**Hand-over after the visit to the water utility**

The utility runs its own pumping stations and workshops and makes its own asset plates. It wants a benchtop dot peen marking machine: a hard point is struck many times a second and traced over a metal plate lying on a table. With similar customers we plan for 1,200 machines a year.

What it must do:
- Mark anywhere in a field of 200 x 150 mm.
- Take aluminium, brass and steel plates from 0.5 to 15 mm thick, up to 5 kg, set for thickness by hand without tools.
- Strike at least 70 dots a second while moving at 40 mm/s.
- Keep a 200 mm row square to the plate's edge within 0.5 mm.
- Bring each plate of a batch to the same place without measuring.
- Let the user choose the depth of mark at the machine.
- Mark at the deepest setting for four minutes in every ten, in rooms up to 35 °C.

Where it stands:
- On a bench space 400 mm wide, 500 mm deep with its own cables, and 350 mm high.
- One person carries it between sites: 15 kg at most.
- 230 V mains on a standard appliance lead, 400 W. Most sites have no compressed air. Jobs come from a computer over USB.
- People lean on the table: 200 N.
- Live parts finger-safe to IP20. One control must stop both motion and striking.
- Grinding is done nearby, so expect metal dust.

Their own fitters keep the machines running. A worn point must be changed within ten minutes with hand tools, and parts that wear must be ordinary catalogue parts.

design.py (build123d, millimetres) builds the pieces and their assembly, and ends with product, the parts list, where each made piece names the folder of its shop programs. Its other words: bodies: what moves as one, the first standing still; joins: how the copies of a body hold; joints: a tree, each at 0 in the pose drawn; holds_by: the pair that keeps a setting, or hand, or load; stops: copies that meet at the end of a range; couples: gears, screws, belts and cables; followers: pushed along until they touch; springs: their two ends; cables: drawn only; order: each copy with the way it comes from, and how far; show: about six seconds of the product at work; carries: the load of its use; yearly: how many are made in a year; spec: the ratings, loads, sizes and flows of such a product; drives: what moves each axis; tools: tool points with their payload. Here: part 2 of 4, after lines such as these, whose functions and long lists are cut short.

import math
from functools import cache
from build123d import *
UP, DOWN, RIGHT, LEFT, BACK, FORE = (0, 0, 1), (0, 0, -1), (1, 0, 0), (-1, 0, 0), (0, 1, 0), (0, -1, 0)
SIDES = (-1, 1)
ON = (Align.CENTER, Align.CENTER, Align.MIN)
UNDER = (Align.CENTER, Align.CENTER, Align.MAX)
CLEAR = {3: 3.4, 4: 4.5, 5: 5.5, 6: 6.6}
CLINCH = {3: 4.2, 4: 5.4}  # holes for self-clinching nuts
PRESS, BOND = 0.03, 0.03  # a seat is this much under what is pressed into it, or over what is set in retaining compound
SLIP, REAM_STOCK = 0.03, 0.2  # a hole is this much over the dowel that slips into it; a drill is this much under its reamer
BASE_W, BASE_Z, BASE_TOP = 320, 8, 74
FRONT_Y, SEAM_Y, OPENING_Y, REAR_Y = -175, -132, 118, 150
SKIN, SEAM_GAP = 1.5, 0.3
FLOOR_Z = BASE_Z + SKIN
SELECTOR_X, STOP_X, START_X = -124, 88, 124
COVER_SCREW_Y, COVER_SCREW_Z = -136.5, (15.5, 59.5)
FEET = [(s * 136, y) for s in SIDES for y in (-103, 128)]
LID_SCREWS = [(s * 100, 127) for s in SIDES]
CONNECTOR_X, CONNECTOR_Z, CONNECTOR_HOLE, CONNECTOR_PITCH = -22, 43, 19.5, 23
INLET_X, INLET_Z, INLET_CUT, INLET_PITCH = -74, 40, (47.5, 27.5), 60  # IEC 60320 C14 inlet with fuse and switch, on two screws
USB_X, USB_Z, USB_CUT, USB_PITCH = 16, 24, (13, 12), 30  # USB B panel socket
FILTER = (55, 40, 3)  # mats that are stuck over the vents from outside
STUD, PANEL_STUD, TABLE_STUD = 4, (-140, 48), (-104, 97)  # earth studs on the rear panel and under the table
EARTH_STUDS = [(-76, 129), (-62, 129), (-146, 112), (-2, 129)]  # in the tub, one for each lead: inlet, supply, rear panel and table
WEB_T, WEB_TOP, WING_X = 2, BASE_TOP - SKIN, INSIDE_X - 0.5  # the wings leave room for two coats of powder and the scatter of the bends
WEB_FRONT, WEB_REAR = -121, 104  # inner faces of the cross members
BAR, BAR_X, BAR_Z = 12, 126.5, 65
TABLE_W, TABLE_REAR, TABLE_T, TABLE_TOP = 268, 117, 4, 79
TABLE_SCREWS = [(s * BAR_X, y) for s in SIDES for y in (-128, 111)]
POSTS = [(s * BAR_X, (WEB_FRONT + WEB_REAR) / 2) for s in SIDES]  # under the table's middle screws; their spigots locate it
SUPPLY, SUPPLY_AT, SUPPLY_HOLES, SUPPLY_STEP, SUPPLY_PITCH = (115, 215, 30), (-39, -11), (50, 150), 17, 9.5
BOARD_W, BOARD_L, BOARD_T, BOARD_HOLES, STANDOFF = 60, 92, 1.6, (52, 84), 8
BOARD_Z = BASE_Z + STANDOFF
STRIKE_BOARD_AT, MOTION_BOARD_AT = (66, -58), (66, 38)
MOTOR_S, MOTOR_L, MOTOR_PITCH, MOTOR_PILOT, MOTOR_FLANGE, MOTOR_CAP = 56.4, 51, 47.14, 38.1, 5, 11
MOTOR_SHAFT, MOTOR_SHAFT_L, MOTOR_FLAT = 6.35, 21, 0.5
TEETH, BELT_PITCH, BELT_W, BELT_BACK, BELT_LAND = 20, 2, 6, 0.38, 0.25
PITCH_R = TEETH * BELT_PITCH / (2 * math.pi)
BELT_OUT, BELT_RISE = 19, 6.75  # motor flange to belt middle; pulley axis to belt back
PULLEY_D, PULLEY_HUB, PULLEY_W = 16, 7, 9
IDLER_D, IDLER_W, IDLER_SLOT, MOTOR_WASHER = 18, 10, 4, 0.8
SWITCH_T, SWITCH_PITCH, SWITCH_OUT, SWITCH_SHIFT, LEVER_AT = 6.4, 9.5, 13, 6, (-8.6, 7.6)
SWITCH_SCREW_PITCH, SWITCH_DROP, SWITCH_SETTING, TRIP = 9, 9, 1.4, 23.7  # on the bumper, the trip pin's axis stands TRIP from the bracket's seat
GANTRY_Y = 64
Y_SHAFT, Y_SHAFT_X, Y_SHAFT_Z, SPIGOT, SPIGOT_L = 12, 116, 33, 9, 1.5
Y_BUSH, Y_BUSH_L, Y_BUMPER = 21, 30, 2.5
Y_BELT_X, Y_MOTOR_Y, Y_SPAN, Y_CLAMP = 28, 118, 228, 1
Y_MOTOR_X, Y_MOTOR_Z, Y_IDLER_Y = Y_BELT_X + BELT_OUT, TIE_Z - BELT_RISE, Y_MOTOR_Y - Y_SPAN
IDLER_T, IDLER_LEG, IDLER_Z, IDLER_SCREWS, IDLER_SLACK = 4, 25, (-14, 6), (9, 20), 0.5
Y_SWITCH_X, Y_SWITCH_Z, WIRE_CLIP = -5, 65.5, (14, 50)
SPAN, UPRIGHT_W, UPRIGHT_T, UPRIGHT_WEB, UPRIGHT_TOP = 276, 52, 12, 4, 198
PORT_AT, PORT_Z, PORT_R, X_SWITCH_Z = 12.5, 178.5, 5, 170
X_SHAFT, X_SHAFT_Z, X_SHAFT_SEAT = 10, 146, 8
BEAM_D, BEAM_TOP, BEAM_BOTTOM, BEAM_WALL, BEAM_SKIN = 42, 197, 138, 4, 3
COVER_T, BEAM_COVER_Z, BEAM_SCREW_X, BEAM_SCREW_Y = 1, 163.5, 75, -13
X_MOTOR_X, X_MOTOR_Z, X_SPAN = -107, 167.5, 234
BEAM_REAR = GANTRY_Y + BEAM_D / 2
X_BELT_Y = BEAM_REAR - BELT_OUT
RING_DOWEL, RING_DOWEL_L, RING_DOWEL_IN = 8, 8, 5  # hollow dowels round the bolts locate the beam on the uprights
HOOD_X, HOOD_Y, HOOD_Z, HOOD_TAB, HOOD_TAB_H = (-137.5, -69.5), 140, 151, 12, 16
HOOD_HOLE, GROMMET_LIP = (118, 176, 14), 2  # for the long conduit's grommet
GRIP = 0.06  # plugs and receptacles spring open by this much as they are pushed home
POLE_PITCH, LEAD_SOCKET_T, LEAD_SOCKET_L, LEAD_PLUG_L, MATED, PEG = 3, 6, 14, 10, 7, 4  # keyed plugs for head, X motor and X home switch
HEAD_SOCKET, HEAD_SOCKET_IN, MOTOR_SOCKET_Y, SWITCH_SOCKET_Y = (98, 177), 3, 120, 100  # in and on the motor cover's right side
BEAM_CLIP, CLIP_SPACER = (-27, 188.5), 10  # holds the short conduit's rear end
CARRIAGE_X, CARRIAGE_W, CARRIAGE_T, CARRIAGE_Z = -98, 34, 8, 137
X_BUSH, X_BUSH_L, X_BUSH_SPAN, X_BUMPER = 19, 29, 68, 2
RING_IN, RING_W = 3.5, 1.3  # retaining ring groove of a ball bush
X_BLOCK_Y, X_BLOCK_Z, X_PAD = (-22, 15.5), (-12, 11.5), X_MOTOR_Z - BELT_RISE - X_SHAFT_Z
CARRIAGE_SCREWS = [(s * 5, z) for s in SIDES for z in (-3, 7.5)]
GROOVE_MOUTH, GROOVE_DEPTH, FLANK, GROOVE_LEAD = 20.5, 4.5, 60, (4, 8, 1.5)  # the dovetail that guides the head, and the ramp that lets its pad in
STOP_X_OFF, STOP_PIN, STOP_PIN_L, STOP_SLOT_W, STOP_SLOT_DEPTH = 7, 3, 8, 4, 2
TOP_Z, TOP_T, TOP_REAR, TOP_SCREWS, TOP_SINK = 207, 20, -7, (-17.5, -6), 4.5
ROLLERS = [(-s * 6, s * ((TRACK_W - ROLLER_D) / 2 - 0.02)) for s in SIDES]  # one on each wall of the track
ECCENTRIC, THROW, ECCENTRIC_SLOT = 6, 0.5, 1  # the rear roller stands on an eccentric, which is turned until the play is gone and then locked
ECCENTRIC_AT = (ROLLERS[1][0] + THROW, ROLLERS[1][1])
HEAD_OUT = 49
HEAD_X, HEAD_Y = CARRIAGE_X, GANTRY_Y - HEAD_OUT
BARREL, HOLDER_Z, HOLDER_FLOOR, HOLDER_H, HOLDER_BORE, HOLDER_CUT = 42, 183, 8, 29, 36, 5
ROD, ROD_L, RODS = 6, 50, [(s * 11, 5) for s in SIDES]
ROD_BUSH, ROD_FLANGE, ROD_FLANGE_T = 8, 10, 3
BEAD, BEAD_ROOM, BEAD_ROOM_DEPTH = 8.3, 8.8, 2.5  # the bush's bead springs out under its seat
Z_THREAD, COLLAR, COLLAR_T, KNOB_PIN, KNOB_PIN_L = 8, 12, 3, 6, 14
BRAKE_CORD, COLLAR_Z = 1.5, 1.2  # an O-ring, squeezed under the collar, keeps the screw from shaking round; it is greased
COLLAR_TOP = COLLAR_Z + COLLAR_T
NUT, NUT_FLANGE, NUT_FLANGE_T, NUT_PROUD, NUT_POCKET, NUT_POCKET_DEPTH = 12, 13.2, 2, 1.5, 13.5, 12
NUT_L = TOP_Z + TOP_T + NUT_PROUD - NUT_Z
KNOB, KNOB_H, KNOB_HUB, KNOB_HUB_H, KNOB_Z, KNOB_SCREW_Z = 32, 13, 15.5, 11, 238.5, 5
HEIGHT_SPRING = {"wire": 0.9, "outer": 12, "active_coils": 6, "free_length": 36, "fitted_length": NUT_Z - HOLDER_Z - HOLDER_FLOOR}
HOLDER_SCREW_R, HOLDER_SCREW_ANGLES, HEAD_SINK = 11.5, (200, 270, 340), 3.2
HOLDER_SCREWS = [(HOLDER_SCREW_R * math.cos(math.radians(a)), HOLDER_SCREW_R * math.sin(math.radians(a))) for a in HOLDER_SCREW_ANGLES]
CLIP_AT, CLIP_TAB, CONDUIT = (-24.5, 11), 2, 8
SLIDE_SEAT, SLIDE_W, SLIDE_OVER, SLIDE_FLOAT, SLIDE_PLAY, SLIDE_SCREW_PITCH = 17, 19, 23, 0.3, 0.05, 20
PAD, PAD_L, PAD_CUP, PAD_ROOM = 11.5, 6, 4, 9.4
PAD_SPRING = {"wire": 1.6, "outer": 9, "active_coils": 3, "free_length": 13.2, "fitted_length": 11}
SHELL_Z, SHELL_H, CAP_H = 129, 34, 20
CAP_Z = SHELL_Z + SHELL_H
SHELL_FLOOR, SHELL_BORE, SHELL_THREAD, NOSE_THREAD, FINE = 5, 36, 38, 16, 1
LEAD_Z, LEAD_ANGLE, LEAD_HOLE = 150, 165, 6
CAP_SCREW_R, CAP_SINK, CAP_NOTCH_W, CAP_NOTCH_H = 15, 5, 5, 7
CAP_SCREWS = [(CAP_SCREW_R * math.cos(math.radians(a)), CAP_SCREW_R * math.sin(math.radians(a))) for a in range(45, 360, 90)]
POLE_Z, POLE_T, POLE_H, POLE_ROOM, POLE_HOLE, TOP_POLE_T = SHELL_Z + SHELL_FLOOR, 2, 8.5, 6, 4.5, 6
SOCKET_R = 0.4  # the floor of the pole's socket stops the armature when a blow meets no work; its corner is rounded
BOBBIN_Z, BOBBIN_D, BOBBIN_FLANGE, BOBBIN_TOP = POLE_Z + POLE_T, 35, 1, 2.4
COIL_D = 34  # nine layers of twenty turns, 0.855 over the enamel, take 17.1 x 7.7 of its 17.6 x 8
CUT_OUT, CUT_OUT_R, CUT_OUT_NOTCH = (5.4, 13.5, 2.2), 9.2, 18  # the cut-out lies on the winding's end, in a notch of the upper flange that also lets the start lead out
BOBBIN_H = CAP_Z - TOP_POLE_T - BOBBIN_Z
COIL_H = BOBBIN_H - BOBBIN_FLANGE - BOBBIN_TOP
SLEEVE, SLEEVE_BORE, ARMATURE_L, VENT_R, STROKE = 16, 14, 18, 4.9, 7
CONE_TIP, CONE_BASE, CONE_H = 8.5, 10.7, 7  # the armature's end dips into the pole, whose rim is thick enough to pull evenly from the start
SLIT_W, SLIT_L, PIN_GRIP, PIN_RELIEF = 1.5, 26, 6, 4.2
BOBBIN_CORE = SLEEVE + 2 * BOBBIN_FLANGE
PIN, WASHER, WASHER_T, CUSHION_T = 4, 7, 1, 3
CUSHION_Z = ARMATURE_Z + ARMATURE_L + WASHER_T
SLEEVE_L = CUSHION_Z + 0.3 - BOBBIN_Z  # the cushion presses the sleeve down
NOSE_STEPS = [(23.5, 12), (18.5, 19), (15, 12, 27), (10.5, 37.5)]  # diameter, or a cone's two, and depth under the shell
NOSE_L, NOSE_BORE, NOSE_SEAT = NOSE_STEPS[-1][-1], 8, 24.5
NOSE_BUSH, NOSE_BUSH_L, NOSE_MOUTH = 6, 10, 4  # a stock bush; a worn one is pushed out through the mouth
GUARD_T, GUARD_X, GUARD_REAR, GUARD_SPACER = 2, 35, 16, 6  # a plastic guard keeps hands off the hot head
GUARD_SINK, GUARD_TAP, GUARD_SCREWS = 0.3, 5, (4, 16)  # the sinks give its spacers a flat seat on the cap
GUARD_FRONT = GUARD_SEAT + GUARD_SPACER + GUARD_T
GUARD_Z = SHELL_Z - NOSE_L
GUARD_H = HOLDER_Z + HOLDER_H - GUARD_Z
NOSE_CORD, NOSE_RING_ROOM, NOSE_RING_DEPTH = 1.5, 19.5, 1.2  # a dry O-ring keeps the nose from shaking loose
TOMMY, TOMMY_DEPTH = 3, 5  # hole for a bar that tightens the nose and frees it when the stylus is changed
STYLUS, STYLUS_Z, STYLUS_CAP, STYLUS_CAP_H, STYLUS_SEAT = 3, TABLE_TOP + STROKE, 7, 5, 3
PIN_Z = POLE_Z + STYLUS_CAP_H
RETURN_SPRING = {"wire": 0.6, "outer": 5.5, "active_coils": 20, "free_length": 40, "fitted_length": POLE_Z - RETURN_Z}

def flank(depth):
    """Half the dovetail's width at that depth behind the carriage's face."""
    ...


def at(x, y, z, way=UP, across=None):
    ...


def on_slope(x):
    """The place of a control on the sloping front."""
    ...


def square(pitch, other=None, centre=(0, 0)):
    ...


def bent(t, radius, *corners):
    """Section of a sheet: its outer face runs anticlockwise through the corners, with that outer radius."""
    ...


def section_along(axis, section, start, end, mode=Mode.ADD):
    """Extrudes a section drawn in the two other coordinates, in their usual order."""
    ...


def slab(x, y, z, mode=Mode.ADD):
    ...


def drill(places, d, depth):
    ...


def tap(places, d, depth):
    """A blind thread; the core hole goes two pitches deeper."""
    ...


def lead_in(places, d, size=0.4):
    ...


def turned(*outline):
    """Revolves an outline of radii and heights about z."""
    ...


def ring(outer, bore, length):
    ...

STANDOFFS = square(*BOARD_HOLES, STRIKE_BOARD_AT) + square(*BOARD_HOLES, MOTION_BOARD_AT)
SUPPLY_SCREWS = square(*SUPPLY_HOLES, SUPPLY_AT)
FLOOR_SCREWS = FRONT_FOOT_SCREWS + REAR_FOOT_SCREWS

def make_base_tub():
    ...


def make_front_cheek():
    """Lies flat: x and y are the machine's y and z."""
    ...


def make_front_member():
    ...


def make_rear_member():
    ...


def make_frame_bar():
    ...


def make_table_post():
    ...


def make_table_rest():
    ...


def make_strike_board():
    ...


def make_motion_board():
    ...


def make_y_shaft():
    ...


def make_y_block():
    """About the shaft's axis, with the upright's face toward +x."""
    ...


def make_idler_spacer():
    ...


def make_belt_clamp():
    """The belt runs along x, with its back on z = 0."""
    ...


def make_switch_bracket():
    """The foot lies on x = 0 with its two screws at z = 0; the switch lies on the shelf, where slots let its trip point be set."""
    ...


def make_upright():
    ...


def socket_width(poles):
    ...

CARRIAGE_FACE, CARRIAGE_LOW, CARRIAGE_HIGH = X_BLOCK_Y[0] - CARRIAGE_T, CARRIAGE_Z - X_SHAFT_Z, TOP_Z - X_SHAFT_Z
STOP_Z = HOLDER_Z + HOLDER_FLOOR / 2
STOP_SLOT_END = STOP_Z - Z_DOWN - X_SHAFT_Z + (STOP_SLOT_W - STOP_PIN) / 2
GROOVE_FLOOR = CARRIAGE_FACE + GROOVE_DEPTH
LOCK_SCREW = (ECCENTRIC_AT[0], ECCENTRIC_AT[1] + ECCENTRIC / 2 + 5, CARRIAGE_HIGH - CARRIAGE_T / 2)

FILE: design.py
def make_carriage():
    """A length of angle that hooks over the beam."""
    half, floor = CARRIAGE_W / 2, GROOVE_FLOOR
    with BuildPart() as carriage:
        slab((-half, half), (CARRIAGE_FACE, X_BLOCK_Y[0]), (CARRIAGE_LOW, CARRIAGE_HIGH))
        slab((-half, half), (CARRIAGE_FACE, TOP_REAR), (CARRIAGE_HIGH - CARRIAGE_T, CARRIAGE_HIGH))
        with Locations((0, TOP_REAR, CARRIAGE_HIGH)):
            Cylinder(half, CARRIAGE_T, align=UNDER)
        with BuildSketch(Plane.XY.offset(CARRIAGE_HIGH)):
            with Locations((0, CARRIAGE_FACE + GROOVE_DEPTH / 2)):
                Trapezoid(2 * flank(GROOVE_DEPTH), GROOVE_DEPTH, FLANK, rotation=180)
                Rectangle(GROOVE_MOUTH, GROOVE_DEPTH)
        extrude(amount=CARRIAGE_LOW - CARRIAGE_HIGH, mode=Mode.SUBTRACT)
        lead_in([(0, floor - GROOVE_LEAD[0], CARRIAGE_HIGH)], *GROOVE_LEAD[1:])
        with BuildSketch(Plane.XZ.offset(-floor)):
            with Locations((STOP_X_OFF, CARRIAGE_HIGH)):
                SlotCenterToCenter(2 * (CARRIAGE_HIGH - STOP_SLOT_END), STOP_SLOT_W, rotation=90)
        extrude(amount=-STOP_SLOT_DEPTH, mode=Mode.SUBTRACT)
        with Locations(*[at(x, floor, z, FORE) for x, z in CARRIAGE_SCREWS]):
            CounterSinkHole(CLEAR[4] / 2, 9 / 2, CARRIAGE_T, 90)
        drill([(0, y, CARRIAGE_HIGH) for y in TOP_SCREWS], 5, CARRIAGE_T)
        drill([(*ROLLERS[0], CARRIAGE_HIGH)], 3, CARRIAGE_T)
        drill([(*ECCENTRIC_AT, CARRIAGE_HIGH)], ECCENTRIC + SLIP, CARRIAGE_T)
        drill([at(*LOCK_SCREW, BACK) * Pos(0, 0, 1)], 3, 6 + ECCENTRIC / 2)
    return carriage.part


def make_roller_eccentric():
    with BuildPart() as eccentric:
        Cylinder(ECCENTRIC / 2, CARRIAGE_T, align=ON)
        chamfer(eccentric.edges().group_by(Axis.Z)[-1], 0.3)
        with Locations((THROW, 0, 0)):
            Hole(3 / 2)
        with Locations((0, 0, CARRIAGE_T)):
            Box(ECCENTRIC, ECCENTRIC_SLOT, ECCENTRIC_SLOT, align=UNDER, mode=Mode.SUBTRACT)
    return eccentric.part


# ---------------------------------------------------------------- head; origins on the stylus's axis

TOP_BLOCK_SCREWS = [(0, HEAD_OUT + y) for y in TOP_SCREWS]


def make_top_block():
    with BuildPart() as block:
        with BuildSketch():
            with Locations((0, (HEAD_OUT + TOP_REAR) / 2)):
                SlotCenterToCenter(HEAD_OUT + TOP_REAR, CARRIAGE_W, rotation=90)
        extrude(amount=TOP_T)
        chamfer(block.edges().group_by(Axis.Z)[-1], 0.4)
        drill([(0, 0, TOP_T)], NUT - PRESS, TOP_T)
        drill([at(0, 0, 0, DOWN)], NUT_POCKET, NUT_POCKET_DEPTH)
        drill([(x, y, TOP_T) for x, y in RODS], ROD_BUSH, TOP_T)
        lead_in([(x, y, TOP_T) for x, y in RODS], ROD_BUSH, 0.3)
        drill([at(x, y, 0, DOWN) for x, y in RODS], BEAD_ROOM, BEAD_ROOM_DEPTH)
        with Locations(*[(x, y, TOP_T) for x, y in TOP_BLOCK_SCREWS]):
            CounterBoreHole(CLEAR[5] / 2, 9.5 / 2, TOP_SINK)
    return block.part


def make_height_nut():
    with BuildPart() as nut:
        Cylinder(NUT_FLANGE / 2, NUT_FLANGE_T, align=ON)
        Cylinder(NUT / 2 + 0.02, NUT_L, align=ON)
        chamfer(nut.edges().group_by(Axis.Z)[-1], 0.5)
        Hole(Z_THREAD / 2)
    return nut.part


def rod_bush_outline():
    """From the lead-in, over the bead and along the seat, to the flange."""
    seat, end, shoulder = ROD_BUSH / 2 + 0.025, 0.4 - TOP_T, BEAD_ROOM_DEPTH - TOP_T
    return [(ROD_BUSH / 2 - 0.2, end), (BEAD / 2, end + 1.2), (BEAD / 2, shoulder - 0.4), (seat, shoulder), (seat, 0), (ROD_FLANGE / 2, 0), (ROD_FLANGE / 2, ROD_FLANGE_T)]


def make_rod_bush():
    outline = rod_bush_outline()
    with BuildPart() as bush:
        turned((0, outline[0][1]), *outline, (0, ROD_FLANGE_T))
        Hole((ROD + 0.1) / 2)
    return bush.part


SCREW_SHOULDER, SCREW_THREAD_FROM = KNOB_Z - HOLDER_Z, 14


def make_height_screw():
    r, pin, top = Z_THREAD / 2, KNOB_PIN / 2 - 0.02, SCREW_SHOULDER + KNOB_PIN_L
    with BuildPart() as screw:
        turned((0, COLLAR_Z), (COLLAR / 2, COLLAR_Z), (COLLAR / 2, COLLAR_TOP), (r, COLLAR_TOP), (r, SCREW_SHOULDER - 0.5), (r - 0.5, SCREW_SHOULDER), (pin, SCREW_SHOULDER), (pin, top - 0.5), (pin - 0.5, top), (0, top))
    return screw.part


SIDE_TAP, SLIDE_TAP, SLIDE_SINK = 6, 7, 6.8
SLIDE_L, SLIDE_ROOT, PAD_FACE = CAP_H + HOLDER_FLOOR, HEAD_OUT + CARRIAGE_FACE, HEAD_OUT + GROOVE_FLOOR
SLIDE_BACK, PAD_Z, PAD_SEAT = PAD_FACE - SLIDE_FLOAT, CAP_Z + SLIDE_L / 2, PAD_FACE - PAD_L + PAD_CUP - PAD_SPRING["fitted_length"]
SLIDE_SCREWS = [PAD_Z + s * SLIDE_SCREW_PITCH / 2 for s in SIDES]


def make_head_slide():
    """Its tongue lies in the slots of cap and holder; z = 0 is its lower end."""
    behind = lambda x, z: at(x, SLIDE_BACK, z - CAP_Z, BACK)
    land = SLIDE_ROOT + (SLIDE_OVER - SLIDE_W) / 2 * math.tan(math.radians(FLANK))
    with BuildPart() as slide:
        with BuildSketch():
            Polygon((0, SLIDE_SEAT), (SLIDE_W / 2, SLIDE_SEAT), (SLIDE_W / 2, SLIDE_ROOT), (SLIDE_OVER / 2, land), (SLIDE_OVER / 2, SLIDE_BACK), (0, SLIDE_BACK), align=None)
            mirror(about=Plane.YZ)
        extrude(amount=SLIDE_L, dir=UP)
        drill([behind(0, PAD_Z)], PAD + SLIP, SLIDE_BACK - SLIDE_SEAT)
        drill([behind(STOP_X_OFF, STOP_Z)], STOP_PIN - PRESS, SLIDE_BACK - SLIDE_SEAT)
        with Locations(*[behind(0, z) for z in SLIDE_SCREWS]):
            CounterSinkHole(CLEAR[3] / 2, SLIDE_SINK / 2, counter_sink_angle=90)
    return slide.part


def make_slide_pad():
    with BuildPart() as pad:
        Cylinder(PAD / 2 - 0.02, PAD_L, align=ON)
        chamfer(pad.edges().group_by(Axis.Z)[-1], 1)
        drill([at(0, 0, 0, DOWN)], PAD_ROOM, PAD_CUP)
    return pad.part


def slide_slot(height):
    slab((-(SLIDE_W + SLIDE_PLAY) / 2, (SLIDE_W + SLIDE_PLAY) / 2), (SLIDE_SEAT, BARREL / 2), (0, height), Mode.SUBTRACT)


def make_head_holder():
    r = BARREL / 2
    with BuildPart() as holder:
        turned((0, 0), (r, 0), (r, HOLDER_H - 0.4), (r - 0.4, HOLDER_H), (HOLDER_BORE / 2, HOLDER_H), (HOLDER_BORE / 2, HOLDER_FLOOR), (0, HOLDER_FLOOR))
        slab((-r, r), (HOLDER_CUT, r), (HOLDER_FLOOR, HOLDER_H), Mode.SUBTRACT)
        drill([(0, 0, HOLDER_FLOOR)], Z_THREAD + 0.1, HOLDER_FLOOR)
        drill([at(0, 0, 0, DOWN)], COLLAR + 0.5, COLLAR_TOP)
        drill([(x, y, HOLDER_FLOOR) for x, y in RODS], ROD - PRESS, HOLDER_FLOOR)
        drill([(x, y, HOLDER_FLOOR) for x, y in HOLDER_SCREWS], CLEAR[3], HOLDER_FLOOR)
        drill([(x, y, HOLDER_FLOOR) for x, y in HOLDER_SCREWS], 6, HEAD_SINK)
        slide_slot(HOLDER_FLOOR)
        tap([at(0, SLIDE_SEAT, SLIDE_SCREWS[1] - HOLDER_Z, BACK)], 3, SLIDE_TAP)
        tap([at(-r, 0, HOLDER_FLOOR / 2, LEFT)], 3, SIDE_TAP)
    return holder.part


CAP_POCKET, CAP_TAP = CUSHION_Z + CUSHION_T - CAP_Z, 7


def make_solenoid_cap():
    with BuildPart() as cap:
        Cylinder(BARREL / 2, CAP_H, align=ON)
        chamfer(cap.edges().filter_by(GeomType.CIRCLE), 0.3)
        drill([at(0, 0, 0, DOWN)], SLEEVE + 0.1, CAP_POCKET)
        with BuildSketch():  # notches that bare the top pole
            with PolarLocations(BARREL / 2, 4, 45):
                SlotCenterToCenter(BARREL - 2 * CAP_SCREW_R, CAP_NOTCH_W)
        extrude(amount=CAP_NOTCH_H, mode=Mode.SUBTRACT)
        with Locations(*[(x, y, CAP_H) for x, y in CAP_SCREWS]):
            CounterBoreHole(CLEAR[3] / 2, 6 / 2, CAP_SINK)
        tap([(x, y, CAP_H) for x, y in HOLDER_SCREWS], 3, CAP_TAP)
        drill([at(0, -BARREL / 2, z, FORE) for z in GUARD_SCREWS], 6.4, GUARD_SINK)
        tap([at(0, -BARREL / 2, z, FORE) for z in GUARD_SCREWS], 3, GUARD_TAP)
        slide_slot(CAP_H)
        drill([at(0, SLIDE_SEAT, SLIDE_SCREWS[0] - CAP_Z, BACK)], 3, SLIDE_SEAT)
        drill([at(0, SLIDE_SEAT, PAD_Z - CAP_Z, BACK)], PAD_ROOM, SLIDE_SEAT - PAD_SEAT)
    return cap.part


LEAD_WAY = (math.cos(math.radians(LEAD_ANGLE)), math.sin(math.radians(LEAD_ANGLE)), 0)
THREAD_RELIEF = 2


def make_coil_shell():
    r, thread, bore, run_out = BARREL / 2, SHELL_THREAD / 2, SHELL_BORE / 2, SHELL_H - TOP_POLE_T
    with BuildPart() as shell:
        turned((NOSE_THREAD / 2, 0), (r - 1, 0), (r, 1), (r, SHELL_H - 0.3), (r - 0.3, SHELL_H), (thread, SHELL_H), (thread, run_out), (thread + 0.1, run_out),
               (thread + 0.1, run_out - THREAD_RELIEF), (bore, run_out - THREAD_RELIEF), (bore, SHELL_FLOOR), (NOSE_THREAD / 2, SHELL_FLOOR))
        drill([at(r * LEAD_WAY[0], r * LEAD_WAY[1], LEAD_Z - SHELL_Z, LEAD_WAY)], LEAD_HOLE, 5)
        drill([at(0, 0, 0, DOWN)], NOSE_RING_ROOM, NOSE_RING_DEPTH)
    return shell.part


def make_lower_pole():
    with BuildPart() as pole:
        Cylinder(SHELL_BORE / 2 - 0.05, POLE_T, align=ON)
        chamfer(pole.edges().group_by(Axis.Z)[0], 0.5)
        Cylinder(SLEEVE_BORE / 2 - 0.03, POLE_H + CONE_H, align=ON)
        chamfer(pole.edges().group_by(Axis.Z)[-1], 0.2)
        with Locations((0, 0, POLE_H)):
            Cone(CONE_TIP / 2, CONE_BASE / 2, CONE_H, align=ON, mode=Mode.SUBTRACT)
        fillet(pole.edges(Select.LAST).filter_by(GeomType.CIRCLE).sort_by(Axis.Z)[0], SOCKET_R)
        drill([at(0, 0, 0, DOWN)], NOSE_BORE, POLE_ROOM)
        Hole(POLE_HOLE / 2)
    return pole.part


def make_top_pole():
    with BuildPart() as pole:
        Cylinder(SHELL_THREAD / 2, TOP_POLE_T, align=ON)
        chamfer(pole.edges().filter_by(GeomType.CIRCLE), 0.7)
        Hole(SLEEVE / 2 + 0.015)
        with Locations(*CAP_SCREWS):
            Hole(3 / 2)
    return pole.part


def make_bobbin():
    r, bore, core = BOBBIN_D / 2, SLEEVE / 2 + 0.05, BOBBIN_CORE / 2
    low, high = BOBBIN_FLANGE, BOBBIN_H - BOBBIN_TOP
    with BuildPart() as bobbin:
        turned((bore, 0), (r, 0), (r, low), (core, low), (core, high), (r, high), (r, BOBBIN_H), (bore, BOBBIN_H))
        with BuildSketch(Plane.XY.offset(high)):
            with Locations((CUT_OUT_R + r / 2, 0)):
                RectangleRounded(r, CUT_OUT_NOTCH, 2)
        extrude(amount=BOBBIN_TOP, mode=Mode.SUBTRACT)
    return bobbin.part


def make_guide_sleeve():
    """Slit where the flux passes, or it would be a shorted turn."""
    with BuildPart() as sleeve:
        add(ring(SLEEVE - 0.02, SLEEVE_BORE, SLEEVE_L))
        with BuildSketch(Plane.XZ):
            SlotOverall(2 * SLIT_L, SLIT_W, rotation=90)
        extrude(amount=-SLEEVE, mode=Mode.SUBTRACT)
    return sleeve.part


def make_armature():
    with BuildPart() as armature:
        Cone(CONE_TIP / 2, CONE_BASE / 2, CONE_H, align=ON)
        with Locations((0, 0, CONE_H)):
            Cylinder(SLEEVE_BORE / 2 - 0.04, ARMATURE_L - CONE_H, align=ON)
        chamfer(armature.edges().filter_by(GeomType.CIRCLE).group_by(SortBy.RADIUS)[-1], 0.3)
        Hole((PIN - PRESS) / 2)
        drill([(0, 0, ARMATURE_L)], PIN_RELIEF, ARMATURE_L - PIN_GRIP)
        with PolarLocations(VENT_R, 2):
            Hole(1)
    return armature.part


def make_push_pin():
    with BuildPart() as pin:
        Cylinder(PIN / 2, CUSHION_Z - PIN_Z, align=ON)
        chamfer(pin.edges().group_by(Axis.Z)[0], 0.4)
    return pin.part


def make_armature_washer():
    return ring(WASHER, PIN - PRESS, WASHER_T)


def make_cushion():
    with BuildPart() as cushion:
        Cylinder(SLEEVE / 2, CUSHION_T, align=ON)
    return cushion.part


def nose_outline():
    """From the thread's top down to the tip; the shoulder under the shell is z = 0."""
    (d1, z1), (d2, z2), (d3, d4, z3), (d5, z4) = NOSE_STEPS
    r, root = NOSE_THREAD / 2, NOSE_THREAD / 2 - 0.8
    return [(r - 0.7, SHELL_FLOOR), (r, SHELL_FLOOR - 0.7), (r, 1.5), (root, 1.5), (root, 0), (d1 / 2, 0), (d1 / 2, 1 - z1), (d1 / 2 - 1, -z1), (d2 / 2, -z1), (d2 / 2, 0.8 - z2), (d2 / 2 - 0.8, -z2),
            (d3 / 2, -z2), (d4 / 2, -z3), (d5 / 2, -z3), (d5 / 2, 2 - z4), (d5 / 2 - 2, -z4)]


def make_nose():
    with BuildPart() as nose:
        turned((0, SHELL_FLOOR), *nose_outline(), (0, -NOSE_L))
        drill([(0, 0, SHELL_FLOOR)], NOSE_BORE, SHELL_FLOOR + NOSE_SEAT)
        drill([(0, 0, -NOSE_SEAT)], NOSE_BUSH - PRESS, NOSE_BUSH_L)
        Hole(NOSE_MOUTH / 2)
        drill([at(0, NOSE_STEPS[0][0] / 2, -NOSE_STEPS[0][1] / 2, BACK)], TOMMY, TOMMY_DEPTH)
    return nose.part


def make_head_guard():
    """A U, open to the rear; z = 0 is its lower edge, level with the nose's tip."""
    with BuildPart() as guard:
        section_along("z", bent(GUARD_T, 4 * GUARD_T, (-GUARD_X, GUARD_REAR), (-GUARD_X, -GUARD_FRONT), (GUARD_X, -GUARD_FRONT), (GUARD_X, GUARD_REAR)), 0, GUARD_H)
        drill([at(0, -GUARD_FRONT, CAP_Z + z - GUARD_Z, FORE) for z in GUARD_SCREWS], CLEAR[3], GUARD_T)
    return guard.part


def make_stylus_cap():
    with BuildPart() as cap:
        Cylinder(STYLUS_CAP / 2, STYLUS_CAP_H, align=ON)
        chamfer(cap.edges().group_by(Axis.Z)[-1], 0.5)
        drill([at(0, 0, 0, DOWN)], STYLUS + 0.1, STYLUS_SEAT)
    return cap.part


def coil_spring(sizes):
    return ring(sizes["outer"], sizes["outer"] - 2 * sizes["wire"], sizes["fitted_length"])


def make_return_spring():
    return coil_spring(RETURN_SPRING)


def make_height_spring():
    return coil_spring(HEIGHT_SPRING)


def make_pad_spring():
    return coil_spring(PAD_SPRING)


# ---------------------------------------------------------------- bought parts

def shank(d, length):
    turned((0, 0), (d / 2, 0), (d / 2, 0.12 * d - length), (0.38 * d, -length), (0, -length))


def hexagon(top, across_flats, depth, mode=Mode.SUBTRACT):
    with BuildSketch(Plane.XY.offset(top)) as outline:
        RegularPolygon(across_flats / 2, 6, major_radius=False)
    extrude(outline.sketch, amount=-depth, mode=mode)


def cross_recess(top, width, depth):
    with Locations((0, 0, top)):
        for turn in (0, 90):
            Box(width, width / 4, depth, rotation=(0, 0, turn), align=UNDER, mode=Mode.SUBTRACT)


@cache
def cap_screw(d, length):
    head, key = {2: (3.8, 1.5), 3: (5.5, 2.5), 4: (7, 3), 5: (8.5, 4), 6: (10, 5)}[d]
    with BuildPart() as screw:
        Cylinder(head / 2, d, align=ON)
        chamfer(screw.edges().group_by(Axis.Z)[-1], 0.08 * d)
        shank(d, length)
        hexagon(d, key, 0.55 * d)
    return screw.part


def domed_head(diameter, height, rim):
    with BuildSketch(Plane.XZ) as half:
        with BuildLine():
            Polyline((0.28 * diameter, height), (0, height), (0, 0), (diameter / 2, 0), (diameter / 2, rim))
            RadiusArc((diameter / 2, rim), (0.28 * diameter, height), -0.6 * diameter)
        make_face()
    revolve(half.sketch, Axis.Z)


@cache
def button_screw(d, length):
    head, height, key = {3: (5.7, 1.65, 2), 4: (7.6, 2.2, 2.5)}[d]
    with BuildPart() as screw:
        domed_head(head, height, 0.2 * height)
        shank(d, length)
        hexagon(height, key, 0.6 * height)
    return screw.part


@cache
def pan_screw(length):
    with BuildPart() as screw:
        domed_head(5.6, 2.4, 1.1)
        shank(3, length)
        cross_recess(2.4, 3, 1.4)
    return screw.part


@cache
def sunk_screw(d, length, head, key=None):
    with BuildPart() as screw:
        Cone(d / 2, head / 2, (head - d) / 2, align=UNDER)
        shank(d, length)
        hexagon(0, key, 0.45 * d) if key else cross_recess(0, 3, 1.2)
    return screw.part


def hexagon_screw(d, length, across_flats, height):
    with BuildPart() as screw:
        hexagon(height, across_flats, height, Mode.ADD)
        shank(d, length)
    return screw.part


def make_low_head_screw():
    with BuildPart() as screw:
        Cylinder(3, 0.8, align=ON)
        shank(3, 5)
        hexagon(0.8, 1.5, 2)
    return screw.part


def set_screw(d, length, key):
    with BuildPart() as screw:
        shank(d, length)
        hexagon(0, key, 0.4 * length)
    return screw.part


def hexagon_nut(d, across_flats, height):
    with BuildPart() as nut:
        hexagon(height, across_flats, height, Mode.ADD)
        Hole(d / 2)
    return nut.part


def lock_nut(d, across_flats, hexagon_height, height):
    with BuildPart() as nut:
        hexagon(hexagon_height, across_flats, hexagon_height, Mode.ADD)
        with Locations((0, 0, hexagon_height)):
            Cone(0.47 * across_flats, 0.4 * across_flats, height - hexagon_height, align=ON)
        Hole(d / 2)
    return nut.part


def make_earth_nut():
    """Its toothed washer is captive."""
    with BuildPart() as nut:
        Cylinder(4, 0.8, align=ON)
        hexagon(4, 7, 3.2, Mode.ADD)
        Hole(STUD / 2)
    return nut.part


@cache
def clinch_nut(d):
    body, height = {3: (6.3, 1.5), 4: (7.9, 2)}[d]
    with BuildPart() as nut:
        Cylinder(body / 2, height, align=ON)
        Cylinder(CLINCH[d] / 2, 0.9, align=UNDER)
        Hole(d / 2)
    return nut.part


def dowel(d, length):
    with BuildPart() as pin:
        Cylinder(d / 2, length, align=ON)
        chamfer(pin.edges().filter_by(GeomType.CIRCLE), 0.08 * d)
    return pin.part


def make_ring_dowel():
    with BuildPart() as sleeve:
        Cylinder(RING_DOWEL / 2, RING_DOWEL_L, align=ON)
        chamfer(sleeve.edges().filter_by(GeomType.CIRCLE), 0.3)
        Hole(6.4 / 2)
    return sleeve.part


STRETCH = 0.5


def o_ring(bore, cord):
    with BuildPart() as rubber:
        Torus((bore + cord) / 2, cord / 2)
    return rubber.part


FOOT_SEAT = 3


def make_foot():
    with BuildPart() as foot:
        Cone(8.5, 10, BASE_Z, align=UNDER)
        fillet(foot.edges().group_by(Axis.Z)[0], 1)
        Hole(4.3 / 2)
        drill([at(0, 0, -BASE_Z, DOWN)], 9, BASE_Z - FOOT_SEAT)
    return foot.part


def ball_bush(bore, outer, length):
    with BuildPart() as bush:
        Cylinder(outer / 2, length, align=ON)
        chamfer(bush.edges().filter_by(GeomType.CIRCLE), 0.4)
        with Locations((0, 0, RING_IN), (0, 0, length - RING_IN - RING_W)):
            Cylinder(outer, RING_W, align=ON, mode=Mode.SUBTRACT)
            Cylinder(outer / 2 - 0.5, RING_W, align=ON)
        Hole(bore / 2 + 0.02)
    return bush.part


def make_circlip():
    """DIN 471, 19 x 1.2."""
    with BuildPart() as clip:
        with BuildSketch():
            with Locations((0, 0.4)):
                Circle(11.1)
            with Locations((-2.9, -10.6), (2.9, -10.6)):
                Circle(2)
                Circle(0.9, mode=Mode.SUBTRACT)
            Circle(X_BUSH / 2 - 0.5, mode=Mode.SUBTRACT)
            with Locations((0, -11)):
                Rectangle(2, 6, mode=Mode.SUBTRACT)
        extrude(amount=1.2)
    return clip.part


def motor_slice(top, length, notched):
    with BuildPart() as block:
        with BuildSketch(Plane.XY.offset(top)) as outline:
            Rectangle(MOTOR_S, MOTOR_S)
            chamfer(outline.vertices(), 3)
            if notched:
                with PolarLocations(MOTOR_PITCH / math.sqrt(2) + 5, 4, 45):
                    SlotCenterToCenter(10, 9.6, mode=Mode.SUBTRACT)
        extrude(amount=-length)
    return block.part


def make_motor_flange():
    """NEMA 23: the seating face is z = 0."""
    with BuildPart() as flange:
        add(motor_slice(0, MOTOR_FLANGE, False))
        Cylinder(MOTOR_PILOT / 2, 1.6, align=ON)
        Hole(MOTOR_SHAFT / 2 + 0.05)
        with Locations(*square(MOTOR_PITCH)):
            Hole(5.1 / 2)
    return flange.part


ROTOR = 26


def make_motor_stator():
    with BuildPart() as stator:
        add(motor_slice(-MOTOR_FLANGE, MOTOR_L - MOTOR_FLANGE - MOTOR_CAP, True))
        Hole(ROTOR / 2 + 0.2)
    return stator.part


def make_motor_cap():
    with BuildPart() as cap:
        add(motor_slice(MOTOR_CAP - MOTOR_L, MOTOR_CAP, True))
        drill([(0, 0, MOTOR_CAP - MOTOR_L)], MOTOR_SHAFT + 0.1, MOTOR_CAP - 2)
        with Locations((MOTOR_S / 2, 0, MOTOR_CAP / 2 - MOTOR_L)):
            Box(2, 10, 5)  # the leads come out here
    return cap.part


def make_motor_rotor():
    with BuildPart() as rotor:
        with Locations((0, 0, MOTOR_SHAFT_L)):
            Cylinder(MOTOR_SHAFT / 2, MOTOR_SHAFT_L + MOTOR_L - 3, align=UNDER)
        chamfer(rotor.edges().group_by(Axis.Z)[-1], 0.4)
        with Locations((0, 0, -MOTOR_FLANGE - 0.2)):
            Cylinder(ROTOR / 2, MOTOR_L - MOTOR_FLANGE - MOTOR_CAP - 0.4, align=UNDER)
        slab((-5, 5), (MOTOR_SHAFT / 2 - MOTOR_FLAT, 5), (MOTOR_SHAFT_L - 15, MOTOR_SHAFT_L), Mode.SUBTRACT)
    return rotor.part


def toothed_rim(flange):
    """Twenty teeth between two flanges, centred on z = 0."""
    tip = PITCH_R - BELT_LAND
    with BuildSketch() as groove:
        Polygon((0.3, 0.75), (-0.8, 0.55), (-0.8, -0.55), (0.3, -0.75), align=None)
    with BuildPart() as rim:
        with BuildSketch():
            Circle(tip)
            with PolarLocations(tip, TEETH):
                add(groove.sketch, mode=Mode.SUBTRACT)
        extrude(amount=PULLEY_W / 2 - 1, both=True)
        with Locations(*[(0, 0, s * (PULLEY_W - 1) / 2) for s in SIDES]):
            Cylinder(flange / 2, 1)
    return rim.part


HUB_MIDDLE = -(PULLEY_W + PULLEY_HUB) / 2


def make_pulley():
    with BuildPart() as pulley:
        add(toothed_rim(PULLEY_D))
        with Locations((0, 0, HUB_MIDDLE)):
            Cylinder(PULLEY_D / 2, PULLEY_HUB)
        Hole(MOTOR_SHAFT / 2 + 0.01)
        drill([at(0, PULLEY_D / 2, HUB_MIDDLE, BACK)], 3, PULLEY_D / 2)
    return pulley.part


def make_idler_wheel():
    with BuildPart() as wheel:
        add(toothed_rim(IDLER_D))
        Hole(8.6 / 2)
    return wheel.part


def make_idler_core():
    with BuildPart() as core:
        Cylinder(8.5 / 2, IDLER_W)
        Hole(5.05 / 2)
    return core.part


def timing_belt(span):
    """Endless, round two equal pulleys at x = 0 and x = span."""
    half_turn = math.pi * PITCH_R

    def point(s, out):
        flip, s = divmod(s, span + half_turn)
        angle, r = max(s - span, 0) / PITCH_R, PITCH_R + out
        x, y = min(s, span) + r * math.sin(angle), r * math.cos(angle)
        return (span - x, -y) if flip else (x, y)

    tooth = [(-0.62, 0), (-0.3, 0.66), (0.3, 0.66), (0.62, 0)]
    with BuildPart() as belt:
        with BuildSketch():
            SlotCenterPoint((span / 2, 0), (0, 0), 2 * (PITCH_R + BELT_BACK))
            Polygon(*[point((k + 0.5) * BELT_PITCH + u, -BELT_LAND - depth) for k in range(span + TEETH) for u, depth in tooth][::-1], align=None, mode=Mode.SUBTRACT)
        extrude(amount=BELT_W / 2, both=True)
    return belt.part


def make_switch_case():
    with BuildPart() as case:
        slab((-9.9, 9.9), (-2.9, 7.3), (0, SWITCH_T))
        chamfer(case.edges().filter_by(Axis.Z), 0.4)
        with GridLocations(SWITCH_PITCH, 0, 2, 1):
            Hole(2.35 / 2)
        with Locations((*LEVER_AT, SWITCH_T / 2)):
            Cylinder(0.65, 3.8, mode=Mode.SUBTRACT)
        with Locations(*[(x, -6.1, SWITCH_T / 2) for x in (-8, 0.8, 8)]):
            Box(0.5, 6.4, 3.2)
    return case.part


def make_switch_lever():
    with BuildPart() as lever:
        with Locations(Location((*LEVER_AT, SWITCH_T / 2), (0, 0, 12.5))):
            Cylinder(0.6, 3.6)
            Box(16, 0.3, 3.6, align=(Align.MIN, Align.CENTER, Align.CENTER))
    return lever.part


def supply_terminal(k):
    """From the right: three plus, three minus, earth, neutral, live."""
    return SUPPLY[0] / 2 - 3 - (k + 0.5) * SUPPLY_PITCH, (SUPPLY[1] - SUPPLY_STEP) / 2, SUPPLY[2] - 13


def make_supply():
    w, length, h = SUPPLY
    edge, first, last = length / 2 - SUPPLY_STEP, supply_terminal(-0.58)[0], supply_terminal(8.58)[0]
    with BuildPart() as supply:
        slab((-w / 2, w / 2), (-length / 2, edge), (0, h))
        Box(w, length, 1.5, align=ON)
        slab((last, first), (edge, length / 2 - 2), (0, h - 13))
        slab((last, first), (edge, length / 2), (h - 1.7, h - 0.5))  # finger guard
        with Locations(*[(supply_terminal(k - 0.5)[0], length / 2 - 9.5, 0) for k in range(10)]):
            Box(1.5, SUPPLY_STEP - 2, h - 5, align=ON)
        with Locations(*[supply_terminal(k) for k in range(9)]):
            Cylinder(3.3, 2.5, align=ON)
        with BuildSketch(Plane.XY.offset(h)):
            with Locations((0, 30)), GridLocations(8, 50, 12, 2):
                Rectangle(3, 42)
            with Locations((0, 38 - length / 2)):
                for r in (30, 23, 16):
                    Circle(r)
                    Circle(r - 4, mode=Mode.SUBTRACT)
                Rectangle(60, 3, mode=Mode.SUBTRACT)
        extrude(amount=-1.5, mode=Mode.SUBTRACT)
        drill([at(x, y, 0, DOWN) for x, y in square(*SUPPLY_HOLES)], 4, 4)
    return supply.part


INLET_TABS = {"live": (18, -4), "neutral": (18, 4), "earth": (-11.5, 0)}

def make_inlet():
    w, h = INLET_CUT
    with BuildPart() as inlet:
        with BuildSketch():
            RectangleRounded(w + 4, h + 3.5, 2)
            SlotCenterToCenter(INLET_PITCH, 9)
            with GridLocations(INLET_PITCH, 0, 2, 1):
                Circle(CLEAR[3] / 2, mode=Mode.SUBTRACT)
        extrude(amount=3)
        with BuildSketch():
            RectangleRounded(w - 0.4, h - 0.4, 2.3)
        extrude(amount=-24)
        with BuildSketch(Plane.XY.offset(3)):
            with Locations((-13.5, 0)):
                Polygon((-8.3, -12.3), (3.3, -12.3), (8.3, -7.3), (8.3, 7.3), (3.3, 12.3), (-8.3, 12.3), align=None)
        extrude(amount=-16.5, mode=Mode.SUBTRACT)
        with Locations((-15.5, -7, -14), (-15.5, 7, -14), (-11.5, 0, -14)):
            Box(4, 2, 15.5, align=ON)
        with Locations(*[(x, y, -24) for x, y in INLET_TABS.values()]):
            Box(4.8, 0.8, 8, align=UNDER)
        with Locations((14, 0, 3)):
            Box(13, 19.2, 9, align=UNDER, mode=Mode.SUBTRACT)
        with BuildSketch(Plane.XY.offset(3)):  # fuse drawer
            Rectangle(8, 24)
            Rectangle(7, 23, mode=Mode.SUBTRACT)
        extrude(amount=-1.5, mode=Mode.SUBTRACT)
    return inlet.part


FLAG_OUT, FLAG_SIDE = 9, 11  # the wire leaves this far from the tab's root, square to it


def make_flag_terminal():
    """About the root of its tab, which points to -z."""
    with BuildPart() as flag:
        slab((-3.6, 3.6), (-2, 2), (-FLAG_OUT - 2.2, -0.5))
        with Locations(at(0, 0, -FLAG_OUT, LEFT)):
            Cylinder(2, FLAG_SIDE, align=ON)
            Cylinder(1.2, FLAG_SIDE, align=ON, mode=Mode.SUBTRACT)
        Box(4.8, 0.8 - GRIP, 8, align=UNDER, mode=Mode.SUBTRACT)
    return flag.part


def make_inlet_rocker():
    with BuildPart() as rocker:
        with BuildSketch(Plane.YZ):
            with Locations(Location((0, 2), 9)):
                Polygon((-8.2, -3), (8.2, -3), (8.8, 3.2), (0, 1.8), (-8.8, 3.2), align=None)
        extrude(amount=6.4, both=True)
    return rocker.part


def make_usb_socket():
    with BuildPart() as socket:
        with BuildSketch():
            SlotOverall(USB_PITCH + 9, 9)
            Rectangle(18, 16)
        extrude(amount=-7)
        Box(18, 16, 20, align=UNDER)
        Box(8.5, 7.8, 9, align=UNDER, mode=Mode.SUBTRACT)
        Box(5.6, 3.2, 9, align=UNDER)
        drill([(s * USB_PITCH / 2, 0, 0) for s in SIDES], 3, 7)
    return socket.part


SOCKET_FLANGE, SOCKET_THREAD, SOCKET_L, PLUG_L = 2, 22, 14, 44


def make_connector_socket():
    with BuildPart() as socket:
        with BuildSketch():
            RectangleRounded(30, 30, 3)
        extrude(amount=SOCKET_FLANGE)
        Cylinder(SOCKET_THREAD / 2, SOCKET_L, align=ON)
        Cylinder(CONNECTOR_HOLE / 2 - 0.25, 12, align=UNDER)
        with Locations(*square(CONNECTOR_PITCH)):
            Hole(3.2 / 2)
    return socket.part


def make_connector_plug():
    with BuildPart() as plug:
        turned((SOCKET_THREAD / 2, 5), (13.5, 5), (14.5, 6), (14.5, 21), (13.5, 22), (12, 22), (12, 33), (11, 36), (8, 37), (8, PLUG_L), (5, PLUG_L), (5, 30), (0, 30), (0, SOCKET_L), (SOCKET_THREAD / 2, SOCKET_L))
        with Locations((0, 0, 9)), PolarLocations(16, 10):
            Cylinder(2.5, 13, align=ON, mode=Mode.SUBTRACT)
        with Locations((0, 0, 41)):
            Box(23, 7, 5)  # cable clamp
        drill([(0, 0, PLUG_L)], 10, 14)
    return plug.part


BEZEL_H, CONTROL_DEPTH, LUG_PITCH = 6, 22, 3.5


def make_control_body():
    with BuildPart() as body:
        turned((0, -CONTROL_DEPTH), (7, -CONTROL_DEPTH), (7, -12), (8, -12), (8, 0), (9, 0), (9, BEZEL_H - 0.5), (8.5, BEZEL_H), (7.3, BEZEL_H), (7.3, 0.5), (3, 0.5), (3, -8), (0, -8))
        with Locations((0, 0, -CONTROL_DEPTH)), GridLocations(LUG_PITCH, 0, 3, 1):
            Box(0.5, 2.8, 6, align=UNDER)
    return body.part


def make_button_cap():
    with BuildPart() as cap:
        turned((0, -5), (2.9, -5), (2.9, 2.5), (7.2, 2.5), (7.2, BEZEL_H + 2.5), (0, BEZEL_H + 2.5))
        fillet(cap.edges().group_by(Axis.Z)[-1], 0.8)
    return cap.part


def make_selector_knob():
    with BuildPart() as knob:
        turned((0, -5), (2.9, -5), (2.9, 0.6), (7.2, 0.6), (7.2, BEZEL_H + 2.5), (0, BEZEL_H + 2.5))
        with BuildSketch(Plane.XY.offset(BEZEL_H + 2.5)):
            SlotOverall(14, 5)
        extrude(amount=6.5, taper=3)
    return knob.part


def make_height_knob():
    with BuildPart() as knob:
        Cylinder(KNOB_HUB / 2, KNOB_HUB_H, align=ON)
        with Locations((0, 0, KNOB_HUB_H)):
            Cylinder(KNOB / 2, KNOB_H, align=ON)
        chamfer(knob.edges().filter_by(GeomType.CIRCLE).group_by(SortBy.RADIUS)[-1], 0.8)
        with Locations((0, 0, KNOB_HUB_H)), PolarLocations(KNOB / 2 + 0.2, 48):
            Box(1, 1, KNOB_H, rotation=(0, 0, 45), align=ON, mode=Mode.SUBTRACT)
        drill([at(0, 0, 0, DOWN)], KNOB_PIN, KNOB_PIN_L + 1)
        drill([at(-KNOB_HUB / 2, 0, KNOB_SCREW_Z, LEFT)], 4, KNOB_HUB / 2)
    return knob.part


def contact_row(poles, over=0):
    """One corner is cut off as a key."""
    with BuildSketch() as row:
        Rectangle(socket_width(poles) - 2, LEAD_SOCKET_T - 2 + over)
        chamfer(row.vertices().group_by(Axis.X)[0].sort_by(Axis.Y)[0], 1.5)
    return row.sketch


def lead_socket(poles, through_wall=False):
    """Its mouth is z = 0. It snaps through a wall, or lies on one with a peg on its +y side."""
    half, face, catch = socket_width(poles) / 2, HEAD_SOCKET_IN - LEAD_SOCKET_L, COVER_T + 0.3
    with BuildPart() as socket:
        with BuildSketch():
            RectangleRounded(2 * half, LEAD_SOCKET_T, 0.5)
        extrude(amount=-LEAD_SOCKET_L)
        extrude(contact_row(poles), amount=-MATED, mode=Mode.SUBTRACT)
        if through_wall:
            slab((-half - 1.5, half + 1.5), (-LEAD_SOCKET_T / 2 - 1, LEAD_SOCKET_T / 2 + 1), (face, face + 1))
            with BuildSketch(Plane.XZ):
                for s in SIDES:
                    Polygon(*[(s * half, face - catch), (s * half, -LEAD_SOCKET_L), (s * (half + 0.7), face - catch)][::s], align=None)
            extrude(amount=1.5, both=True)
        else:
            with Locations(at(0, LEAD_SOCKET_T / 2, -LEAD_SOCKET_L / 2, BACK)):
                Cylinder(PEG / 2, catch, align=ON)
                with Locations((0, 0, catch)):
                    Cone(PEG / 2 + 0.6, PEG / 2 - 0.5, 2.5, align=ON)
    return socket.part


@cache
def lead_plug(poles):
    with BuildPart() as plug:
        Box(socket_width(poles), LEAD_SOCKET_T - 0.4, LEAD_PLUG_L, align=ON)
        extrude(contact_row(poles, GRIP), amount=0.2 - MATED)
    return plug.part


def make_coil():
    return ring(COIL_D, BOBBIN_CORE, COIL_H)


def make_potting():
    """It carries the winding's heat to the shell. The leads' way and the cut-out's notch are left open"""
    with BuildPart() as resin:
        add(ring(SHELL_BORE - 0.04, COIL_D + 0.04, COIL_H))
        slab((0, SHELL_BORE), (-LEAD_HOLE, LEAD_HOLE), (LEAD_Z - LEAD_HOLE - BOBBIN_Z, COIL_H), Mode.SUBTRACT)
    return resin.part


def make_thermal_switch():
    with BuildPart() as switch:
        Box(*CUT_OUT, align=(Align.MIN, Align.CENTER, Align.MIN))
    return switch.part


def make_stylus():
    length = POLE_Z + STYLUS_SEAT - STYLUS_Z
    with BuildPart() as stylus:
        turned((0, 0), (STYLUS / 2, STYLUS / 2), (STYLUS / 2, length), (0, length))
    return stylus.part


def lead_bush(length):
    with BuildPart() as rubber:
        Cylinder(LEAD_HOLE / 2 + 1.5, 1.5, align=ON)
        fillet(rubber.edges().group_by(Axis.Z)[-1], 0.6)
        Cylinder(LEAD_HOLE / 2 + 0.15, length, align=UNDER)
        Hole(LEAD_HOLE / 2 - 1)
    return rubber.part


def grommet(hole, wall):
    with BuildPart() as rubber:
        with Locations((0, 0, 0), (0, 0, -wall - GROMMET_LIP)):
            Cylinder(hole / 2 + GROMMET_LIP, GROMMET_LIP, align=ON)
        fillet(rubber.edges().filter_by(GeomType.CIRCLE), 0.4 * GROMMET_LIP)
        Cylinder(hole / 2, wall, align=UNDER)
        Hole(hole / 2 - GROMMET_LIP)
    return rubber.part


def make_wire_clip():
    with BuildPart() as clip:
        Box(10, 10, 1, align=ON)
        Box(5.4, 5, 4.2, align=ON)
        slab((-1.5, 1.5), (-5, 5), (1, 3), Mode.SUBTRACT)
        slab((-0.4, 0.4), (-5, 5), (3, 5), Mode.SUBTRACT)
    return clip.part


def make_conduit_clip():
    """In the head's coordinates, about the height of its screw."""
    r = BARREL / 2
    with BuildPart() as clip:
        with BuildSketch():
            with Locations(CLIP_AT):
                Circle(CONDUIT / 2 + 1)
            with Locations((-r - CLIP_TAB / 2, 1.5)):
                Rectangle(CLIP_TAB, 12)
            with Locations(CLIP_AT):
                Circle(CONDUIT / 2, mode=Mode.SUBTRACT)
        extrude(amount=HOLDER_FLOOR / 2, both=True)
        drill([at(-r - CLIP_TAB, 0, 0, LEFT)], 3.2, CLIP_TAB)
    return clip.part


STUD_FLANGE, STUD_FLANGE_T, STUD_L = 8, 0.8, 8  # the flange bears the whole ring of the terminal


def make_weld_stud():
    with BuildPart() as stud:
        Cylinder(STUD_FLANGE / 2, STUD_FLANGE_T, align=ON)
        Cylinder(STUD / 2, STUD_L, align=ON)
    return stud.part


def make_ring_terminal():
    with BuildPart() as terminal:
        Cylinder(4, 0.8, align=ON)
        slab((0, 8), (-1.8, 1.8), (0, 0.8))
        with Locations(at(8, 0, 2, RIGHT)):
            Cylinder(2, 9, align=ON)
        drill([(0, 0, 0.8)], 4.3, 0.8)
    return terminal.part


# ---------------------------------------------------------------- places

def head(z, x=0, y=0, way=UP):
    return at(HEAD_X + x, HEAD_Y + y, z, way, RIGHT if way in (UP, DOWN) else None)


def carriage(x, y, z, way=UP, across=None):
    return at(CARRIAGE_X + x, GANTRY_Y + y, X_SHAFT_Z + z, way, across)


def rear_face(x, z, out=0):
    return at(x, REAR_Y + out, z, BACK, RIGHT)


def point(place, x=0, y=0, z=0):
    return [round(v, 3) for v in (place * Pos(x, y, z)).position]


# Each drive has its origin on the motor's axis in the middle of the belt; x points to the idler and z away from the motor.
Y_DRIVE, X_DRIVE = at(Y_BELT_X, Y_MOTOR_Y, Y_MOTOR_Z, LEFT, FORE), at(X_MOTOR_X, X_BELT_Y, X_MOTOR_Z, FORE, RIGHT)
DRIVES = (Y_DRIVE, X_DRIVE)
IDLERS = (Y_DRIVE * Pos(Y_SPAN, 0, 0), X_DRIVE * Pos(X_SPAN, 0, 0))
IDLER_WALLS = (IDLER_T, BEAM_WALL)
MOTORS = [drive * Pos(0, 0, -BELT_OUT) for drive in DRIVES]
IN_MESH = Rot(0, 0, 180 / TEETH)
SWITCH_SEATS = (at(Y_SWITCH_X, WEB_REAR, Y_SWITCH_Z, UP, FORE), at(-SPAN / 2, GANTRY_Y, X_SWITCH_Z, UP, RIGHT))
SWITCHES = [seat * Location((SWITCH_OUT, -SWITCH_SHIFT, SKIN - SWITCH_DROP), (0, 0, -90)) for seat in SWITCH_SEATS]
UPRIGHTS = [at(s * SPAN / 2, GANTRY_Y, 0, (s, 0, 0), (0, s, 0)) for s in SIDES]
CONTROLS = [on_slope(x) for x in (SELECTOR_X, STOP_X, START_X)]
SUPPLY_PLACE = Pos(*SUPPLY_AT, FLOOR_Z)
INLET_PLACE, CONNECTOR_PLACE = rear_face(INLET_X, INLET_Z), rear_face(CONNECTOR_X, CONNECTOR_Z)
FILTERS = [at(*p, BASE_Z, DOWN, BACK) for p in (STRIKE_BOARD_AT, MOTION_BOARD_AT)] + [rear_face(Y_MOTOR_X + MOTOR_L / 2, Y_MOTOR_Z - 2)]
LEAD_PLACE = head(LEAD_Z, BARREL / 2 * LEAD_WAY[0], BARREL / 2 * LEAD_WAY[1], LEAD_WAY)
WELD_STUDS = (at(PANEL_STUD[0], REAR_Y - SKIN, PANEL_STUD[1], FORE, RIGHT), at(*TABLE_STUD, TABLE_TOP - TABLE_T, DOWN, RIGHT))
EARTH_TURNS = (180, 0, 90, 180)
EARTH_TERMINALS = [Location((x, y, FLOOR_Z), (0, 0, a)) for (x, y), a in zip(EARTH_STUDS, EARTH_TURNS)] + [place * Pos(0, 0, STUD_FLANGE_T) for place in WELD_STUDS]
FLAGS = {name: INLET_PLACE * Pos(x, y, -24) for name, (x, y) in INLET_TABS.items()}
COIL_TURN = Rot(0, 0, LEAD_ANGLE)
HEAD_PLUG = at(HOOD_X[1] + LEAD_SOCKET_L - HEAD_SOCKET_IN, *HEAD_SOCKET, RIGHT, BACK)
MOTOR_PLUG, SWITCH_PLUG = [at(HOOD_X[1] - COVER_T - LEAD_SOCKET_T / 2, y, HOOD_Z, DOWN, BACK) for y in (MOTOR_SOCKET_Y, SWITCH_SOCKET_Y)]
CLIP_SEAT = at(BEAM_CLIP[0], BEAM_REAR, BEAM_CLIP[1], BACK)
BEAM_CLIP_PLACE = at(BEAM_CLIP[0], BEAM_REAR + CLIP_SPACER - BARREL / 2, BEAM_CLIP[1], DOWN, FORE)

if __name__ == "__main__":
    front_cheek, frame_bar, y_shaft, y_block, upright = make_front_cheek(), make_frame_bar(), make_y_shaft(), make_y_block(), make_upright()
    belt_clamp, switch_bracket, rod_bush, armature_washer = make_belt_clamp(), make_switch_bracket(), make_rod_bush(), make_armature_washer()
    motor_flange, motor_stator, motor_cap, motor_rotor = make_motor_flange(), make_motor_stator(), make_motor_cap(), make_motor_rotor()
    pulley, idler_wheel, idler_core, switch_case, switch_lever = make_pulley(), make_idler_wheel(), make_idler_core(), make_switch_case(), make_switch_lever()
    y_bush, x_bush, circlip = ball_bush(Y_SHAFT, Y_BUSH, Y_BUSH_L), ball_bush(X_SHAFT, X_BUSH, X_BUSH_L), make_circlip()
    control_body, button_cap, control_nut = make_control_body(), make_button_cap(), hexagon_nut(16, 19, 3)
    foot, ring_terminal, weld_stud, low_head_screw = make_foot(), make_ring_terminal(), make_weld_stud(), make_low_head_screw()
    earth_nut, flag_terminal, conduit_clip, ring_dowel = make_earth_nut(), make_flag_terminal(), make_conduit_clip(), make_ring_dowel()
    table_post, table_rest, idler_spacer = make_table_post(), make_table_rest(), make_idler_spacer()
    assembly = Compound(children=[
        Location() * make_base_tub(),  # Base tub-1
        *[Pos(x, y, FLOOR_Z) * clinch_nut(4) for x, y in FEET],  # Foot nut
        *[Pos(x, y, BASE_Z) * foot for x, y in FEET],  # Foot
        *[at(x, y, BASE_Z - FOOT_SEAT, DOWN) * button_screw(4, 8) for x, y in FEET],  # Foot screw
        *[place * Box(*FILTER, align=ON) for place in FILTERS],  # Filter mat
        *[Pos(x, y, BASE_Z) * ring(CLINCH[3], 3, STANDOFF) for x, y in STANDOFFS],  # Standoff
        *[Pos(x, y, BASE_Z) * Cylinder(STUD / 2, 10, align=ON) for x, y in EARTH_STUDS],  # Earth stud
        *[place * weld_stud for place in WELD_STUDS],  # Weld stud
        *[place * ring_terminal for place in EARTH_TERMINALS],  # Earth terminal
        *[place * Pos(0, 0, 0.8) * earth_nut for place in EARTH_TERMINALS],  # Earth nut
        SUPPLY_PLACE * make_supply(),  # Power supply-1
        *[at(x, y, BASE_Z, DOWN) * button_screw(4, 5) for x, y in SUPPLY_SCREWS],  # Supply screw
        Pos(*STRIKE_BOARD_AT, BOARD_Z) * make_strike_board(),  # Strike board-1
        Pos(*MOTION_BOARD_AT, BOARD_Z) * make_motion_board(),  # Motion board-1
        *[Pos(x, y, BOARD_Z + BOARD_T) * pan_screw(6) for x, y in STANDOFFS],  # Board screw
        Location() * make_front_member(),  # Front member-1
        Location() * make_rear_member(),  # Rear member-1
        *[Pos(x, y, FLOOR_Z + WEB_T) * clinch_nut(4) for x, y in FLOOR_SCREWS],  # Floor nut
        *[at(x, y, WEB_TOP - WEB_T, DOWN) * clinch_nut(3) for x, y in sorted(TABLE_SCREWS + LID_SCREWS, key=lambda p: p[1])],  # Ledge nut
        *[at(s * (WING_X - WEB_T), COVER_SCREW_Y, z, (-s, 0, 0)) * clinch_nut(3) for s in SIDES for z in COVER_SCREW_Z],  # Cover nut
        at(WIRE_CLIP[0], WEB_REAR, WIRE_CLIP[1], FORE, RIGHT) * make_wire_clip(),  # Wire clip-1
        *[at(x, y, BASE_Z, DOWN) * button_screw(4, 6) for x, y in FLOOR_SCREWS],  # Floor screw
        *[at(s * BAR_X, WEB_FRONT, BAR_Z, BACK, RIGHT) * frame_bar for s in SIDES],  # Frame bar
        *[Pos(x, y, BAR_Z + BAR / 2) * table_post for x, y in POSTS],  # Table post
        *[at(s * BAR_X, y, BAR_Z, way) * cap_screw(4, 12) for y, way in ((WEB_FRONT - WEB_T, FORE), (WEB_REAR + WEB_T, BACK)) for s in SIDES],  # Bar screw
        *[at(s * Y_SHAFT_X, WEB_FRONT, Y_SHAFT_Z, BACK) * y_shaft for s in SIDES],  # Y shaft
        *[at(s * Y_SHAFT_X, y, Y_SHAFT_Z, way) * ring(18, 6.4, 1.6) for y, way in ((WEB_FRONT - WEB_T, FORE), (WEB_REAR + WEB_T, BACK)) for s in SIDES],  # Shaft washer
        *[at(s * Y_SHAFT_X, y, Y_SHAFT_Z, way) * Pos(0, 0, 1.6) * cap_screw(6, 12) for y, way in ((WEB_FRONT - WEB_T, FORE), (WEB_REAR + WEB_T, BACK)) for s in SIDES],  # Shaft screw
        *[at(s * Y_SHAFT_X, y, Y_SHAFT_Z, BACK) * o_ring(Y_SHAFT - STRETCH, Y_BUMPER) for y in (WEB_FRONT + Y_BUMPER / 2, WEB_REAR - Y_BUMPER / 2) for s in SIDES],  # Y bumper
